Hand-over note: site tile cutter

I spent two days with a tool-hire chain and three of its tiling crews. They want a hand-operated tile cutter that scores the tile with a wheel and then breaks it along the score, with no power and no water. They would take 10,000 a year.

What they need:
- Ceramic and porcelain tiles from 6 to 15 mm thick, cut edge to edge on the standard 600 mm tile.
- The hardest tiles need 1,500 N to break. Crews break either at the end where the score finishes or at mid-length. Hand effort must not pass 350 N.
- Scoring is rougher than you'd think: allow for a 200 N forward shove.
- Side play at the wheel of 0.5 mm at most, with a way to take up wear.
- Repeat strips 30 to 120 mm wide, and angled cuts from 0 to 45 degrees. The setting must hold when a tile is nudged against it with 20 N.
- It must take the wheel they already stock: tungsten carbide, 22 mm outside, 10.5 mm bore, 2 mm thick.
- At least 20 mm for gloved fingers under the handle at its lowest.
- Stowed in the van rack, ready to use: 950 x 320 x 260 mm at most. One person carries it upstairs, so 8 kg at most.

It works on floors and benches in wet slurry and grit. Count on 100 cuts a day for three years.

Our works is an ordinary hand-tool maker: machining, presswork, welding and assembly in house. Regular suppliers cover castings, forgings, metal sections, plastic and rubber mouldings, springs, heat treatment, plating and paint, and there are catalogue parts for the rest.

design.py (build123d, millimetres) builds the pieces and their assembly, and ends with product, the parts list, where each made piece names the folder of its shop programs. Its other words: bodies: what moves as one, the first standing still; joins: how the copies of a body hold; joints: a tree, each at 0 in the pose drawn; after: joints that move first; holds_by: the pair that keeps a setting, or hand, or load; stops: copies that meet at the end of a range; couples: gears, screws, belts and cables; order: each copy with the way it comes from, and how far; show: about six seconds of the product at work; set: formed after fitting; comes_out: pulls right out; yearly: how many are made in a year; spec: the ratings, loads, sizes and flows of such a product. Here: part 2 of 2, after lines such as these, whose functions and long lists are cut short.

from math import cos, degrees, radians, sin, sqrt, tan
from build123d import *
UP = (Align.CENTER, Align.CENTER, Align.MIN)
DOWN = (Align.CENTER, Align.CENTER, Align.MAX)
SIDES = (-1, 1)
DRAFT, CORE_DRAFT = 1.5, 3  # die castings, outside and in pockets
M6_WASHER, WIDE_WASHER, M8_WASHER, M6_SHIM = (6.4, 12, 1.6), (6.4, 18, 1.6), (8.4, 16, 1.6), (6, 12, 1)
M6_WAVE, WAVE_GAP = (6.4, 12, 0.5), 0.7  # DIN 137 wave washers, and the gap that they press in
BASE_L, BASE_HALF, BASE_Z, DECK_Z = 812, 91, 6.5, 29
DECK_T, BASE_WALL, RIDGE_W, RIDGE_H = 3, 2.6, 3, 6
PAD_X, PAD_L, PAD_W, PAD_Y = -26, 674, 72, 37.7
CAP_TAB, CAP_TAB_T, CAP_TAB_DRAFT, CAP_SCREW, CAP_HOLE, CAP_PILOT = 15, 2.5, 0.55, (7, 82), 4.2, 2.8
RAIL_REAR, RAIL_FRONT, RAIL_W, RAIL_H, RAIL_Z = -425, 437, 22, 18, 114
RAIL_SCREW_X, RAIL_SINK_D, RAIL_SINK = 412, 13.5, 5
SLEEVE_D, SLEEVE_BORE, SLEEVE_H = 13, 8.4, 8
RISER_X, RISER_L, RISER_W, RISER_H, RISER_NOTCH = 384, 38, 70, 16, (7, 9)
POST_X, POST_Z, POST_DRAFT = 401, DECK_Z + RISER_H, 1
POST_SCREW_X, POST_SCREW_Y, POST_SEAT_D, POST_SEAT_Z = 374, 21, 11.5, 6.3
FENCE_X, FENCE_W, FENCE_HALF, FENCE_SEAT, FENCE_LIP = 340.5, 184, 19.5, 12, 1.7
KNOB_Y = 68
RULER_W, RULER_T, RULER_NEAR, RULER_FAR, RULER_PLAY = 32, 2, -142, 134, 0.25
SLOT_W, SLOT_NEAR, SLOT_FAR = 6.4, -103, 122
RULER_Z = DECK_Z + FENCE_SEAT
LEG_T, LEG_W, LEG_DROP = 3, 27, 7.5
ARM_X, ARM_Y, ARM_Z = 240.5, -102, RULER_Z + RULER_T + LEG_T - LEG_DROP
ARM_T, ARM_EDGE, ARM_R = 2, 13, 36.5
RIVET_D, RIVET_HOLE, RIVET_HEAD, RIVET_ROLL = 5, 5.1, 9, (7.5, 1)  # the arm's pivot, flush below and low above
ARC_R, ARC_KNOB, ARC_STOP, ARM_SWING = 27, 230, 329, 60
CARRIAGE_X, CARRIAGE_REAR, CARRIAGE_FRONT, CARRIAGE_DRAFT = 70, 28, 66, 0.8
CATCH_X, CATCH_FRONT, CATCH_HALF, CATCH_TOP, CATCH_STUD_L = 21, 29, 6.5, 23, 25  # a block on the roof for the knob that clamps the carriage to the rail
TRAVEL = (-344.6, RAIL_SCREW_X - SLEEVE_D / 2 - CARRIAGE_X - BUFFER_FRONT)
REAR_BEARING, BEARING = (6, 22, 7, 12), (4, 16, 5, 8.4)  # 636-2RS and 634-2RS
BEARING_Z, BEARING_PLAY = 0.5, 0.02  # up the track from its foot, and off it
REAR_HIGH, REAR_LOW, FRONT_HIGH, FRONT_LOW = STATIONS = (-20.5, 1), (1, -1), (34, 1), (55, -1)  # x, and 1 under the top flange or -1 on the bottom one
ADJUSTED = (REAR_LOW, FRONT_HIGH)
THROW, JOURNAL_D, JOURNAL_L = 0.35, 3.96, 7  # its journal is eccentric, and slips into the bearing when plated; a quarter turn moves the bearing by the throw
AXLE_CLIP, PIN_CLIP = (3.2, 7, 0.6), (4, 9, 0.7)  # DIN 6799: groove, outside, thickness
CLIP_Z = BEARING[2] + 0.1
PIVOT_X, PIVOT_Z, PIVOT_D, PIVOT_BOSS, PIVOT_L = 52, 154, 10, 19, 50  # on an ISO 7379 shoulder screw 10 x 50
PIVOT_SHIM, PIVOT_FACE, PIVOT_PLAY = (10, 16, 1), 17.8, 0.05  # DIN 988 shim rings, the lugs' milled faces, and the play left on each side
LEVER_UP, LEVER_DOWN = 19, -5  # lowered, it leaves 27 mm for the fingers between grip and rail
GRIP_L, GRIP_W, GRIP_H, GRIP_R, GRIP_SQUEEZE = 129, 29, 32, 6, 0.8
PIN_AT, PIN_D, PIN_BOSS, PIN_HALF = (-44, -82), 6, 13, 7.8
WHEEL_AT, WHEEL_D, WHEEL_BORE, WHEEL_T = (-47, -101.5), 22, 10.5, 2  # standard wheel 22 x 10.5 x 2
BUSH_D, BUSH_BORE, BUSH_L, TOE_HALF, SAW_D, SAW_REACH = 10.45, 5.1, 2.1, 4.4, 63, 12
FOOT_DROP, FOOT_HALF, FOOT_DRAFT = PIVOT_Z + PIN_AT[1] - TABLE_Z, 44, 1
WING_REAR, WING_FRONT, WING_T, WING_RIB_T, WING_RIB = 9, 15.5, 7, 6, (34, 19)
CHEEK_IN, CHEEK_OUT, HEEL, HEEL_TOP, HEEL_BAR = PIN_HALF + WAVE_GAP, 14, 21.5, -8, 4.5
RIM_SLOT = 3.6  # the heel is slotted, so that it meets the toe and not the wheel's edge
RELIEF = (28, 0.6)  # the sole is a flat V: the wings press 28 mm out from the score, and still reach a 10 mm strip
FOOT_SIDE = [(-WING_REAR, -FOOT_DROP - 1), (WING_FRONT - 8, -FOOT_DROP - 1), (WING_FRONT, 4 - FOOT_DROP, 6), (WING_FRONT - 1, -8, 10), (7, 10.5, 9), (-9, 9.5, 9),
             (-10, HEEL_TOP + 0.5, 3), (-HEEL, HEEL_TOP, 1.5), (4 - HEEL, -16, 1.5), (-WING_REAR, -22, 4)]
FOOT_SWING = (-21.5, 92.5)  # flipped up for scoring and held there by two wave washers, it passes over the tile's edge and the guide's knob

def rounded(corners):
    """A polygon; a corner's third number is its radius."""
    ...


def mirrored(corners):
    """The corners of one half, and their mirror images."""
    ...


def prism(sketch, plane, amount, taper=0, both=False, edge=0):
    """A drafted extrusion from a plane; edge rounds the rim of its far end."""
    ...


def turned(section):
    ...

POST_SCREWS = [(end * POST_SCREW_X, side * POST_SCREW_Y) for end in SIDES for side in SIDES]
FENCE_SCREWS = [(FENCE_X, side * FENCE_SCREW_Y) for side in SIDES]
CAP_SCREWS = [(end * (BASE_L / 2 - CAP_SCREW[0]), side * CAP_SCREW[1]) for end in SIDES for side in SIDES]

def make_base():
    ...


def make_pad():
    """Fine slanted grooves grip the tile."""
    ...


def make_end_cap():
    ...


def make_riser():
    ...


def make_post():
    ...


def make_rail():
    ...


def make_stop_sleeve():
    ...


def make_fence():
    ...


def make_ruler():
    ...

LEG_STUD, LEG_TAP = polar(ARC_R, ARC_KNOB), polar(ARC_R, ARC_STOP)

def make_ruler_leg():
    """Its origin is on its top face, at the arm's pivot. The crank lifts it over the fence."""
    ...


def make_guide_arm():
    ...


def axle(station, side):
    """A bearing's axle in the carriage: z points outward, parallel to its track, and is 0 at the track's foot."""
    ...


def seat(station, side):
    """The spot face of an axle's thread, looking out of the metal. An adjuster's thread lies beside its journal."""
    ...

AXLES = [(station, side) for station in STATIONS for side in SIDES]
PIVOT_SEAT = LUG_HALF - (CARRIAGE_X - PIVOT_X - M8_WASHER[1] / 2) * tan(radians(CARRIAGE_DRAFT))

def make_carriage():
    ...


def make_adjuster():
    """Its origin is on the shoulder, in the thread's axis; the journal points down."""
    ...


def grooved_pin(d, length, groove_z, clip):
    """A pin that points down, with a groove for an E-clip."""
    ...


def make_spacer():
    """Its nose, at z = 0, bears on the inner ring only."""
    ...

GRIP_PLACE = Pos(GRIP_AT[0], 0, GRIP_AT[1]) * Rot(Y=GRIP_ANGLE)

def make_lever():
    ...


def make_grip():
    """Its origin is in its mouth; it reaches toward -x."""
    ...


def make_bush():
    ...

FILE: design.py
def foot_casting():
    sole, (rib_end, rib_h), (relief_w, relief_h) = -FOOT_DROP, WING_RIB, RELIEF
    wings = rounded(mirrored([(RIDGE_W / 2, sole + relief_h), (relief_w, sole), (FOOT_HALF, sole, 2), (FOOT_HALF, sole + WING_T, 2.5), (CHEEK_OUT, sole + WING_T + 1, 2), (CHEEK_OUT, 14)]))
    ribs = rounded(mirrored([(rib_end, sole + WING_T - 1), (CHEEK_OUT + 2, sole + rib_h, 2)]))
    plan = rounded([(-WING_REAR, -FOOT_HALF - 1, 4), (WING_FRONT, -FOOT_HALF - 1, 4), (WING_FRONT, FOOT_HALF + 1, 4), (-WING_REAR, FOOT_HALF + 1, 4), (-WING_REAR, CHEEK_OUT + 1), (-40, CHEEK_OUT + 1), (-40, -CHEEK_OUT - 1), (-WING_REAR, -CHEEK_OUT - 1)])
    with BuildPart() as foot:
        add(prism(wings, Plane.YZ, 30, FOOT_DRAFT, both=True))
        add(prism(rounded(FOOT_SIDE), Plane.XZ, FOOT_HALF + 1, both=True), mode=Mode.INTERSECT)
        add(prism(plan, Plane.XY, 2 * FOOT_DROP, both=True), mode=Mode.INTERSECT)
        add(prism(ribs, Plane.YZ, WING_RIB_T, DRAFT))
        add(foot_gap(), mode=Mode.SUBTRACT)
    return foot.part

def foot_gap():
    """The room between the cheeks for the lever's toe and the wheel; a slot for the wheel's edge runs on through the heel's bar."""
    heel, floor = HEEL_BAR - HEEL, WHEEL_AT[1] - PIN_AT[1] - WHEEL_D / 2 - 0.7
    wide = CHEEK_IN + WING_FRONT * tan(radians(FOOT_DRAFT))
    with BuildPart() as gap:
        add(prism(rounded(mirrored([(wide, floor - 0.5, 2), (wide, 16)])), Plane.YZ.offset(WING_FRONT), heel - WING_FRONT, FOOT_DRAFT))
        add(prism(rounded(mirrored([(RIM_SLOT / 2, floor + 1), (RIM_SLOT / 2, 0)])), Plane.YZ.offset(heel), -HEEL_BAR, CORE_DRAFT))
    return gap.part


def make_foot():
    with BuildPart() as foot:
        add(foot_casting())
        with Locations(Plane.XZ):
            Hole(PIN_D / 2)
    return foot.part


# Bought parts
def make_screw(d, length, head_d, head_h, edge=0.6, socket=0, cross=False):
    with BuildPart() as screw:
        Cylinder(head_d / 2, head_h, align=UP)
        fillet(screw.edges().group_by(Axis.Z)[-1], edge)
        Cylinder(d / 2, length, align=DOWN)
        chamfer(screw.edges().group_by(Axis.Z)[0], 0.6)
        with BuildSketch(Plane.XY.offset(head_h)):
            if cross:
                Rectangle(d, d / 5)
                Rectangle(d / 5, d)
            else:
                RegularPolygon(socket / 2, 6, major_radius=False)
        extrude(amount=-head_h / 2, mode=Mode.SUBTRACT)
    return screw.part


def make_sunk_screw(d, length, socket):
    with BuildPart() as screw:
        Cone(d / 2, 1.12 * d, 0.62 * d, align=DOWN)
        Cylinder(d / 2, length, align=DOWN)
        with BuildSketch():
            RegularPolygon(socket / 2, 6, major_radius=False)
        extrude(amount=-0.4 * d, mode=Mode.SUBTRACT)
    return screw.part


def hexagon(flats, height):
    with BuildPart() as block:
        Cylinder(0.58 * flats, height, align=UP)
        chamfer(block.edges().filter_by(GeomType.CIRCLE), 0.075 * flats)
        with BuildSketch():
            RegularPolygon(flats / 2, 6, major_radius=False)
        extrude(amount=height, mode=Mode.INTERSECT)
    return block.part


def make_shoulder_screw():
    with BuildPart() as screw:
        add(make_screw(PIVOT_D - 0.04, PIVOT_L, 16, 7, socket=5))  # f9
        Cylinder(6.25 / 2, PIVOT_L + 3, align=DOWN)
        with Locations((0, 0, -PIVOT_L - 2.8)):
            Cylinder(8 / 2, 10.2, align=DOWN)
    return screw.part


def make_clevis_pin():
    with BuildPart() as pin:
        Cylinder(10 / 2, 2, align=UP)
        chamfer(pin.edges().group_by(Axis.Z)[-1], 0.8)
        add(grooved_pin(PIN_D - 0.05, 32, 2 * CHEEK_OUT + 0.2, PIN_CLIP))
    return pin.part


def make_clip(groove, outside, thickness):
    with BuildPart() as clip:
        add(make_washer(groove, outside, thickness))
        with Locations((-outside / 2, 0)):
            Box(outside, 0.8 * groove, thickness, align=UP, mode=Mode.SUBTRACT)
    return clip.part


def make_rivet():
    """As set; its origin is on the leg's underside."""
    rim, top, (roll_d, roll_h) = RIVET_D / 2, LEG_T + ARM_T + 0.1, RIVET_ROLL
    return turned([(0, 0), (RIVET_HEAD / 2, 0), (rim, RIVET_HEAD / 2 - rim), (rim, top), (roll_d / 2, top), (roll_d / 2 - 0.5, top + roll_h), (rim - 0.3, top + roll_h), (rim - 0.8, top), (0, top - 1)])


def make_nut(d, flats, height, insert=0):
    with BuildPart() as nut:
        add(hexagon(flats, height))
        if insert:
            with Locations((0, 0, height)):
                Cone(0.47 * flats, 0.4 * flats, insert, align=UP)
        Hole(d / 2)
    return nut.part


def make_washer(bore, outside, thickness):
    with BuildPart() as washer:
        Cylinder(outside / 2, thickness, align=UP)
        Hole(bore / 2)
    return washer.part


def make_inner_ring(bore, outside, width, ring_d):
    return make_washer(bore, ring_d, width)


def make_outer_ring(bore, outside, width, ring_d):
    with BuildPart() as ring:
        add(make_washer(ring_d + 0.1, outside, width))
        with Locations((0, 0, 0), (0, 0, width)):
            Cylinder(outside / 2 - 1.5, 0.6, mode=Mode.SUBTRACT)
    return ring.part


def make_wheel():
    bore, rim, half = WHEEL_BORE / 2, WHEEL_D / 2, WHEEL_T / 2
    return turned([(bore, -half), (rim - half, -half), (rim, 0), (rim - half, half), (bore, half)])


KNOB_D, KNOB_H, KNOB_HUB, KNOB_HUB_H, KNOB_INSERT = 32, 13, 15, 6, (8, 10)
KNOB_BORE, KNOB_STUD_L = 9.5, 15


def make_knob():
    with BuildPart() as knob:
        with BuildSketch(Plane.XY.offset(KNOB_HUB_H)) as star:
            Circle(KNOB_D / 2)
            with PolarLocations(KNOB_D * 0.6, 6):
                Circle(KNOB_D * 0.19, mode=Mode.SUBTRACT)
            fillet(star.vertices(), 2)
        extrude(amount=KNOB_H - KNOB_HUB_H)
        with BuildSketch(Plane.XZ):
            add(rounded([(0, 0), (KNOB_D / 2 + 0.1, 0), (KNOB_D / 2 + 0.1, KNOB_H - 3, 3), (10, KNOB_H), (9, KNOB_H), (8.5, KNOB_H - 1), (0, KNOB_H - 1)]))
        revolve(mode=Mode.INTERSECT)
        Cylinder(KNOB_HUB / 2, KNOB_HUB_H, align=UP)
        Cylinder(KNOB_INSERT[0] / 2, KNOB_INSERT[1], align=UP, mode=Mode.SUBTRACT)
    return knob.part


def make_knob_stud(length=KNOB_STUD_L):
    with BuildPart() as stud:
        Cylinder(KNOB_INSERT[0] / 2, KNOB_INSERT[1], align=UP)
        Cylinder(6 / 2, length, align=DOWN)
    return stud.part


def make_knob_bush():
    with BuildPart() as bush:
        Cylinder(KNOB_INSERT[0] / 2, KNOB_INSERT[1], align=UP)
        Cylinder(6 / 2, KNOB_BORE, align=UP, mode=Mode.SUBTRACT)
    return bush.part

def make_clinch_stud():
    with BuildPart() as stud:
        Cylinder(6 / 2, KNOB_STUD_L, align=UP)
        chamfer(stud.edges().group_by(Axis.Z)[-1], 0.6)
    return stud.part


# Places
ENDS = [Rot(Z=180), Rot(Z=0)]
FLIP, TO_NEAR, TO_FAR = Rot(X=180), Rot(X=90), Rot(X=-90)
CARRIAGE = Pos(CARRIAGE_X, 0, RAIL_Z + RAIL_H / 2)
LEVER = Pos(PIVOT_X, 0, PIVOT_Z)
WHEEL = LEVER * Pos(WHEEL_AT[0], 0, WHEEL_AT[1])
FOOT = LEVER * Pos(PIN_AT[0], 0, PIN_AT[1])
ARM = Pos(ARM_X, ARM_Y, ARM_Z)
RULER_KNOB = Pos(FENCE_X, KNOB_Y, RULER_Z + RULER_T + M6_WASHER[2])
ARM_KNOB = ARM * Pos(*LEG_STUD, ARM_T + M6_WASHER[2])
CATCH_KNOB = CARRIAGE * Pos(CATCH_X, 0, RAIL_H / 2 + 1 + CATCH_STUD_L)  # drawn one turn off the rail


def on_axle(station, side, height=BEARING_Z):
    return CARRIAGE * axle(station, side) * Pos(Z=height)


if __name__ == "__main__":
    pad, cap, riser, post, knob, spacer, adjuster = make_pad(), make_end_cap(), make_riser(), make_post(), make_knob(), make_spacer(), make_adjuster()
    washer, wave_washer, locknut = make_washer(*M6_WASHER), make_washer(*M6_WAVE), make_nut(6, 10, 5.2, 1.8)
    adjusted, shoulder = [(station, side) for station in ADJUSTED for side in SIDES], BEARING_Z + BEARING[2]
    under_deck, arm_stop = DECK_Z - DECK_T, ARM * Pos(*LEG_TAP, ARM_T)
    assembly = Compound(children=[
        make_base(),  # Base
        *[Pos(PAD_X, side * PAD_Y, DECK_Z) * pad for side in SIDES],  # Pad
        *[end * Pos(BASE_L / 2, 0, 0) * cap for end in ENDS],  # End cap
        *[Pos(x, y, BASE_Z - CAP_TAB_T + 0.05) * FLIP * make_screw(3.5, 9.5, 6.6, 2.9, 1.2, cross=True) for x, y in CAP_SCREWS],  # Cap screw
        *[end * Pos(RISER_X, 0, DECK_Z) * riser for end in ENDS],  # Riser
        *[end * Pos(POST_X, 0, POST_Z) * post for end in ENDS],  # Post
        *[Pos(x, y, POST_Z + POST_SEAT_Z) * make_screw(6, 35, 10.5, 3.3, 2.7, 4) for x, y in POST_SCREWS],  # Post screw
        Pos(FENCE_X, 0, DECK_Z) * make_fence(),  # Fence
        *[Pos(x, y, RULER_Z - 0.15) * make_sunk_screw(6, 25, 4) for x, y in FENCE_SCREWS],  # Fence screw
        *[Pos(x, y, under_deck) * FLIP * make_washer(*WIDE_WASHER) for x, y in POST_SCREWS + FENCE_SCREWS],  # Base washer
        *[Pos(x, y, under_deck - WIDE_WASHER[2]) * FLIP * locknut for x, y in POST_SCREWS + FENCE_SCREWS],  # Base nut
        Pos(Z=RAIL_Z) * make_rail(),  # Rail
        Pos(-RAIL_SCREW_X, 0, RAIL_Z + RAIL_H - RAIL_SINK) * make_screw(8, 25, 13, 5, 0.8, 5),  # Rear rail screw
        Pos(RAIL_SCREW_X, 0, RAIL_Z + RAIL_H) * make_stop_sleeve(),  # Stop sleeve
        Pos(RAIL_SCREW_X, 0, RAIL_Z + RAIL_H + SLEEVE_H) * make_screw(8, 40, 13, 8, 0.8, 6),  # Front rail screw
        CARRIAGE * make_carriage(),  # Carriage
        *[on_axle(*at) * make_inner_ring(*REAR_BEARING) for at in AXLES[:2]],  # Rear inner ring
        *[on_axle(*at) * make_outer_ring(*REAR_BEARING) for at in AXLES[:2]],  # Rear outer ring
        *[on_axle(*at) * make_inner_ring(*BEARING) for at in AXLES[2:]],  # Inner ring
        *[on_axle(*at) * make_outer_ring(*BEARING) for at in AXLES[2:]],  # Outer ring
        *[CARRIAGE * seat(REAR_HIGH, side) * make_washer(*M6_SHIM) for side in SIDES],  # Rear shim
        *[on_axle(REAR_HIGH, side) * FLIP * make_screw(6, 16, 10.5, 3.3, 2.7, 4) for side in SIDES],  # Rear axle screw

        *[on_axle(*at, shoulder) * Pos(X=-THROW) * adjuster for at in adjusted],  # Adjuster
        *[CARRIAGE * seat(*at) * make_nut(6, 10, 3) for at in adjusted],  # Jam nut
        *[on_axle(*at, shoulder - CLIP_Z - AXLE_CLIP[2]) * make_clip(*AXLE_CLIP) for at in adjusted],  # Axle clip
        *[on_axle(FRONT_LOW, side, shoulder) * spacer for side in SIDES],  # Spacer
        *[on_axle(FRONT_LOW, side) * FLIP * make_screw(4, 20, 7.6, 2.2, 1.8, 2.5) for side in SIDES],  # Front axle screw
        LEVER * make_lever(),  # Lever
        LEVER * GRIP_PLACE * make_grip(),  # Grip
        LEVER * Pos(Y=PIVOT_SEAT) * TO_FAR * make_shoulder_screw(),  # Pivot bolt
        *[LEVER * way * Pos(Z=PIVOT_FACE - PIVOT_SHIM[2]) * make_washer(*PIVOT_SHIM) for way in (TO_NEAR, TO_FAR)],  # Pivot shim
        LEVER * Pos(Y=-PIVOT_SEAT) * TO_NEAR * make_washer(*M8_WASHER),  # Pivot washer
        LEVER * Pos(Y=-PIVOT_SEAT - M8_WASHER[2]) * TO_NEAR * make_nut(8, 13, 6.8, 2.4),  # Pivot nut
        WHEEL * TO_NEAR * make_wheel(),  # Scoring wheel
        WHEEL * TO_NEAR * make_bush(),  # Wheel bush
        WHEEL * Pos(Y=-TOE_HALF) * TO_NEAR * make_screw(5, 12, 9.5, 2.75, 2.3, 3),  # Wheel screw
        WHEEL * Pos(Y=TOE_HALF) * TO_FAR * make_nut(5, 8, 2.5),  # Wheel nut
        FOOT * make_foot(),  # Breaker foot
        FOOT * Pos(Y=-CHEEK_OUT) * TO_NEAR * make_clevis_pin(),  # Foot pin
        *[FOOT * way * Pos(Z=PIN_HALF) * wave_washer for way in (TO_NEAR, TO_FAR)],  # Foot wave washer
        FOOT * Pos(Y=CHEEK_OUT + 0.2) * TO_FAR * make_clip(*PIN_CLIP),  # Foot clip
        Pos(FENCE_X, 0, RULER_Z) * make_ruler(),  # Ruler
        ARM * make_ruler_leg(),  # Ruler leg
        ARM * make_guide_arm(),  # Guide arm
        ARM * Pos(Z=-LEG_T) * make_rivet(),  # Arm rivet
        arm_stop * wave_washer,  # Wave washer
        arm_stop * Pos(Z=WAVE_GAP) * make_screw(6, 6, 12, 4.6, 2.4, cross=True),  # Guide screw
        *[place * FLIP * washer for place in (RULER_KNOB, ARM_KNOB)],  # Knob washer
        RULER_KNOB * knob,  # Ruler knob
        RULER_KNOB * make_knob_stud(),  # Ruler knob stud
        ARM_KNOB * knob,  # Arm knob
        ARM_KNOB * make_knob_bush(),  # Arm knob bush
        CATCH_KNOB * knob,  # Catch knob
        CATCH_KNOB * make_knob_stud(CATCH_STUD_L),  # Catch knob stud
        ARM * Pos(*LEG_STUD, -LEG_T) * make_clinch_stud(),  # Arm stud
    ])


def made(folder, material, finish):
    return {"folder": folder, "material": material, "finish": finish}


def copies(name, *numbers):
    return [f"{name}-{n}" for n in numbers]


def put(names, way, travel):
    return {"put": [names] if isinstance(names, str) else names, "from": list(way), "travel": travel}


def outward(station, side):
    return axle(station, side).z_axis.direction


def ring(which, n):
    return f"Rear {which} ring-{n}" if n <= 2 else f"{which.capitalize()} ring-{n - 2}"


def bearing_steps(n):
    """A bearing goes in from the carriage's end, then its axle."""
    (station, side), pair = AXLES[n - 1], 2 - n % 2
    end, out = -X if station == REAR_HIGH else X, outward(station, side)
    bearing = put([ring("inner", n), ring("outer", n)], end, 80)
    if station not in ADJUSTED:
        spacer, screw = ("Rear shim", "Rear axle screw") if station == REAR_HIGH else ("Spacer", "Front axle screw")
        return [{"put": [f"{spacer}-{pair}"], "path": [list(-2 * out), list(30 * end)]}, bearing, put(f"{screw}-{pair}", -out, 45)]
    adjuster = {"group": f"adjuster {n - 2}", "steps": [{"put": [f"Adjuster-{n - 2}"]}, put(f"Jam nut-{n - 2}", -out, 30)]}
    return [bearing, adjuster, put(f"@adjuster {n - 2}", out, 35), put(f"Axle clip-{n - 2}", end, 80)]


def thread(male, d, pitch, start, end):
    return [{"male": male, "d": d, "pitch": pitch, "from": [0, 0, start], "to": [0, 0, end]}]


X, Y, Z = Vector(1, 0, 0), Vector(0, 1, 0), Vector(0, 0, 1)
CAST, RED, BLACK = "aluminium A380", "#c8202a paint", "black paint"
BEARINGS = range(1, len(AXLES) + 1)
KNOB = {"material": "PA6-GF30", "finish": "black plastic", "grams": 9}
ZINC_STEEL = {"material": "zinc steel", "finish": "zinc steel"}
SMALL, LARGE = [{"bought": f"ball bearing {size}, rubber seals", "material": "bearing steel 100Cr6", "finish": "steel"} for size in ("634-2RS, 4 x 16 x 5", "636-2RS, 6 x 22 x 7")]

product = {
    "name": "Manual monorail tile cutter, 600 mm",
    "yearly": 10000,
    "pieces": {
        "Base": made("base", "aluminium 6063-T6", "aluminium"),
        "Pad": made("pad", "rubber EPDM", "black rubber"),
        "End cap": made("end_cap", "ABS", "black plastic"),
        "Riser": made("riser", CAST, RED),
        "Post": made("post", CAST, RED),
        "Fence": made("fence", CAST, RED),
        "Rail": made("rail", "steel C45", "chrome"),
        "Stop sleeve": made("stop_sleeve", "cold-heading steel C10C", "zinc steel"),
        "Carriage": made("carriage", CAST, BLACK),
        "Spacer": made("spacer", "cold-heading steel C10C", "zinc steel"),
        "Adjuster": made("adjuster", "bolt steel 23MnB4", "zinc steel"),
        "Lever": made("lever", CAST, BLACK),
        "Grip": made("grip", "rubber EPDM", "#d8262e rubber"),
        "Wheel bush": made("wheel_bush", "bearing steel 100Cr6", "steel"),
        "Breaker foot": made("breaker_foot", CAST, BLACK),
        "Ruler": made("ruler", "stainless steel 430", "stainless steel"),
        "Ruler leg": made("ruler_leg", "stainless steel 430", "stainless steel"),
        "Guide arm": made("guide_arm", "stainless steel 430", "stainless steel"),
        "Scoring wheel": {"bought": "carbide scoring wheel 22 x 10.5 x 2", "material": "tungsten carbide", "finish": "steel", "grams": 8},
        "Inner ring": {**SMALL, "grams": 1.7},
        "Outer ring": {**SMALL, "grams": 3.5},
        "Rear inner ring": {**LARGE, "grams": 4.5},
        "Rear outer ring": {**LARGE, "grams": 9},
        "Ruler knob": {"bought": "star knob 32, M6x15 stud", **KNOB},
        "Ruler knob stud": {"bought": "star knob 32, M6x15 stud", **ZINC_STEEL, "grams": 7, "threads": thread(True, 6, 1, 0, -KNOB_STUD_L)},
        "Arm knob": {"bought": "star knob 32, M6 threaded bush", **KNOB},
        "Arm knob bush": {"bought": "star knob 32, M6 threaded bush", **ZINC_STEEL, "grams": 2, "threads": thread(False, 6, 1, 0, KNOB_BORE)},
        "Catch knob": {"bought": "star knob 32, M6x25 stud with nylon patch", **KNOB},
        "Catch knob stud": {"bought": "star knob 32, M6x25 stud with nylon patch", **ZINC_STEEL, "grams": 9, "threads": thread(True, 6, 1, 0, -CATCH_STUD_L)},
        "Base washer": {"bought": "large washer ISO7093 M6, 18 x 1.6", **ZINC_STEEL, "grams": 2.8},
        "Rear shim": {"bought": "shim ring 6 x 12 x 1, steel, DIN 988", **ZINC_STEEL, "grams": 0.7},
        "Rear rail screw": {"bought": "low-head socket screw DIN 7984 M8x25", **ZINC_STEEL, "grams": 12, "threads": thread(True, 8, 1.25, 0, -25)},
        "Pivot bolt": {"bought": "shoulder screw 10 x 50, M8, ISO 7379", **ZINC_STEEL, "grams": 45, "threads": thread(True, 8, 1.25, -PIVOT_L - 2.8, -PIVOT_L - 13)},
        "Pivot shim": {"bought": "shim ring 10 x 16 x 1, steel, DIN 988", **ZINC_STEEL, "grams": 1},
        "Foot pin": {"bought": "clevis pin 6 x 32 with a groove for an E-clip", **ZINC_STEEL, "grams": 8},
        "Arm rivet": {"bought": "countersunk semi-tubular rivet 5 x 8", **ZINC_STEEL, "grams": 1.2, "set": True},
        **{name: {"bought": size, "finish": "zinc steel"} for name, size in {
            "Cap screw": "TAPPING 3.5x9.5", "Post screw": "ISO7380 M6x35", "Fence screw": "ISO10642 M6x25", "Base nut": "ISO7040 M6", "Front rail screw": "ISO4762 M8x40",
            "Rear axle screw": "ISO7380 M6x16", "Front axle screw": "ISO7380 M4x20", "Jam nut": "ISO4035 M6", "Axle clip": "DIN6799 3.2",
            "Pivot washer": "ISO7089 M8", "Pivot nut": "ISO7040 M8", "Wheel screw": "ISO7380 M5x12", "Wheel nut": "ISO4035 M5",
            "Foot wave washer": "DIN137 M6", "Foot clip": "DIN6799 4", "Wave washer": "DIN137 M6", "Guide screw": "ISO7045 M6x6", "Knob washer": "ISO7089 M6", "Arm stud": "STUD M6x15"}.items()},
    },
    "bodies": {
        "frame": ["Base-1"],
        "carriage": ["Carriage-1", "Pivot bolt-1", "Pivot washer-1", "Pivot nut-1", *[ring("inner", n) for n in BEARINGS],
                     *[copy for name in ("Rear axle screw", "Rear shim", "Front axle screw", "Spacer", "Pivot shim") for copy in copies(name, 1, 2)],
                     *[copy for name in ("Adjuster", "Jam nut", "Axle clip") for copy in copies(name, 1, 2, 3, 4)]],
        **{f"roller {n}": [ring("outer", n)] for n in BEARINGS},
        "lever": ["Lever-1", "Grip-1", "Wheel bush-1", "Wheel screw-1", "Wheel nut-1"],
        "wheel": ["Scoring wheel-1"],
        "foot": ["Breaker foot-1", "Foot pin-1", "Foot clip-1", *copies("Foot wave washer", 1, 2)],
        "ruler": ["Ruler-1", "Ruler leg-1", "Guide screw-1", "Arm rivet-1", "Wave washer-1", "Arm stud-1", "Knob washer-2"],
        "arm": ["Guide arm-1"],
        "ruler knob": ["Ruler knob-1", "Ruler knob stud-1"],
        "arm knob": ["Arm knob-1", "Arm knob bush-1"],
        "catch knob": ["Catch knob-1", "Catch knob stud-1"],
    },
    # The axle screws, the wheel nut and the guide screw are set with thread locker, which isn't listed as a join
    "joins": [
        ["Pad-1", "Base-1", "glue"], ["Pad-2", "Base-1", "glue"], ["Grip-1", "Lever-1", "press"],
        ["Arm rivet-1", "Ruler leg-1", "stake"],
        ["Arm stud-1", "Ruler leg-1", "press"],  # clinched: the sheet flows round a ribbed flush head and into its groove
        ["Ruler leg-1", "Ruler-1", "weld"],  # four spot welds through the lap
    ],
    "joints": [
        {"name": "stroke", "type": "slide", "on": "frame", "moves": "carriage", "at": CARRIAGE.position, "axis": X, "range": TRAVEL, "after": {"lever": LEVER_UP, "foot": FOOT_SWING[1]}, "holds_by": "hand"},
        *[{"name": f"roller {n}", "type": "hinge", "on": "carriage", "moves": f"roller {n}", "at": on_axle(*at).position, "axis": outward(*at)} for n, at in zip(BEARINGS, AXLES)],
        {"name": "lever", "type": "hinge", "on": "carriage", "moves": "lever", "at": LEVER.position, "axis": Y, "range": [LEVER_DOWN, LEVER_UP], "after": {"foot": FOOT_SWING[1]}, "holds_by": "hand"},
        {"name": "wheel", "type": "hinge", "on": "lever", "moves": "wheel", "at": WHEEL.position, "axis": Y},
        {"name": "catch knob", "type": "screw", "on": "carriage", "moves": "catch knob", "at": CATCH_KNOB.position, "axis": Z, "pitch": 1, "range": [-360, 14 * 360], "comes_out": True},
        {"name": "foot", "type": "hinge", "on": "lever", "moves": "foot", "at": FOOT.position, "axis": Y, "range": FOOT_SWING, "after": {"lever": LEVER_UP}, "holds_by": ["Foot wave washer-1", "Lever-1"]},
        {"name": "ruler knob", "type": "screw", "on": "frame", "moves": "ruler knob", "at": RULER_KNOB.position, "axis": Z, "pitch": 1, "range": [0, 12 * 360], "comes_out": True},
        {"name": "ruler", "type": "slide", "on": "frame", "moves": "ruler", "at": [FENCE_X, 0, RULER_Z], "axis": Y, "range": [KNOB_Y - SLOT_FAR, KNOB_Y - SLOT_NEAR],
         "after": {"ruler knob": 180}, "holds_by": ["Knob washer-1", "Ruler-1"]},
        {"name": "arm knob", "type": "screw", "on": "ruler", "moves": "arm knob", "at": ARM_KNOB.position, "axis": Z, "pitch": 1, "range": [0, 9 * 360], "comes_out": True},
        {"name": "arm", "type": "hinge", "on": "ruler", "moves": "arm", "at": ARM.position, "axis": Z, "range": [0, ARM_SWING], "after": {"arm knob": 180}, "holds_by": ["Knob washer-2", "Guide arm-1"]},
    ],
    "couples": [{"follows": f"roller {n}", "drive": "stroke", "between": [ring("outer", n), "Rail-1"], "friction": True} for n in BEARINGS],
    "stops": [
        {"joint": "stroke", "at": TRAVEL[0], "between": ["Breaker foot-1", "Post-1"]},
        {"joint": "stroke", "at": TRAVEL[1], "between": ["Carriage-1", "Stop sleeve-1"]},
        {"joint": "lever", "at": LEVER_DOWN, "between": ["Lever-1", "Rail-1"]},
        {"joint": "lever", "at": LEVER_UP, "between": ["Lever-1", "Rail-1"]},
        *[{"joint": "foot", "at": end, "between": ["Breaker foot-1", "Lever-1"]} for end in FOOT_SWING],
        {"joint": "ruler", "at": KNOB_Y - SLOT_FAR, "between": ["Ruler-1", "Ruler knob stud-1"]},
        {"joint": "ruler", "at": KNOB_Y - SLOT_NEAR, "between": ["Ruler-1", "Ruler knob stud-1"]},
        {"joint": "arm", "at": 0, "between": ["Guide arm-1", "Guide screw-1"]},
        {"joint": "arm", "at": ARM_SWING, "between": ["Guide arm-1", "Arm stud-1"]},
    ],
    "order": [
        {"put": ["Base-1"]}, put(copies("Pad", 1, 2), Z, 20), put(copies("Riser", 1, 2), Z, 20), put(copies("Post", 1, 2), Z, 20), put("Fence-1", Z, 30),
        put(copies("Post screw", 1, 2, 3, 4) + copies("Fence screw", 1, 2), Z, 90), put(copies("Base washer", *range(1, 7)), -Z, 30), put(copies("Base nut", *range(1, 7)), -Z, 30),
        put("End cap-1", -X, 60), put("End cap-2", X, 60), put(copies("Cap screw", 1, 2, 3, 4), -Z, 20),
        {"group": "lever", "steps": [
            {"put": ["Lever-1"]}, put("Grip-1", -GRIP_PLACE.x_axis.direction, GRIP_L),
            {"group": "wheel", "steps": [{"put": ["Scoring wheel-1"]}, put("Wheel bush-1", -Y, 10)]}, put("@wheel", -Z, 30), put("Wheel screw-1", -Y, 30), put("Wheel nut-1", Y, 30),
            put("Breaker foot-1", -Z, 60), put(copies("Foot wave washer", 1, 2), X, 30), put("Foot pin-1", -Y, 60), put("Foot clip-1", X, 30)]},
        {"group": "head", "steps": [
            {"put": ["Carriage-1"]}, *[step for n in BEARINGS for step in bearing_steps(n)],
            put("@lever", -X, 80), put(copies("Pivot shim", 1, 2), Z, 40), put("Pivot bolt-1", Y, 80), put("Pivot washer-1", -Y, 30), put("Pivot nut-1", -Y, 30), put("Rail-1", X, RAIL_FRONT - RAIL_REAR),
            put(["Catch knob-1", "Catch knob stud-1"], Z, 30)]},
        put("@head", Z, 120), put("Rear rail screw-1", Z, 40), put("Stop sleeve-1", Z, 20), put("Front rail screw-1", Z, 60),
        {"group": "guide", "steps": [
            {"put": ["Ruler leg-1"]}, put("Arm stud-1", -Z, 20), put("Ruler-1", -Z, 20), put("Guide arm-1", Z, 20), put("Arm rivet-1", -Z, 20),
            put(["Wave washer-1", "Knob washer-2"], Z, 20), put("Guide screw-1", Z, 20), put(["Arm knob-1", "Arm knob bush-1"], Z, 30)]},
        {"put": ["@guide"], "path": [[0, 0, 10], [0, -260, 0]]}, put("Knob washer-1", Z, 20), put(["Ruler knob-1", "Ruler knob stud-1"], Z, 30),
    ],
    "spec": {
        "size": [862, None, 233], "grams": 7000,
        "loads": [{"joint": "lever", "newtons": 320}],  # 1500 N at the foot, on a 16 mm tile
    },
    "show": [
        {"move": {"lever": 14}, "seconds": 0.5},
        {"move": {"foot": FOOT_SWING[1]}, "seconds": 0.4},
        {"move": {"stroke": -335}, "seconds": 0.9},
        {"move": {"lever": -3}, "seconds": 0.4},
        {"move": {"stroke": TRAVEL[1], "wheel": 3290}, "seconds": 1.6},
        {"move": {"lever": 14}, "seconds": 0.4},
        {"move": {"stroke": 255, "foot": 0}, "seconds": 0.5},
        {"move": {"lever": 0}, "seconds": 0.4},
        {"move": {"arm knob": 180}, "seconds": 0.3},
        {"move": {"arm": 45}, "seconds": 0.7},
    ],
}
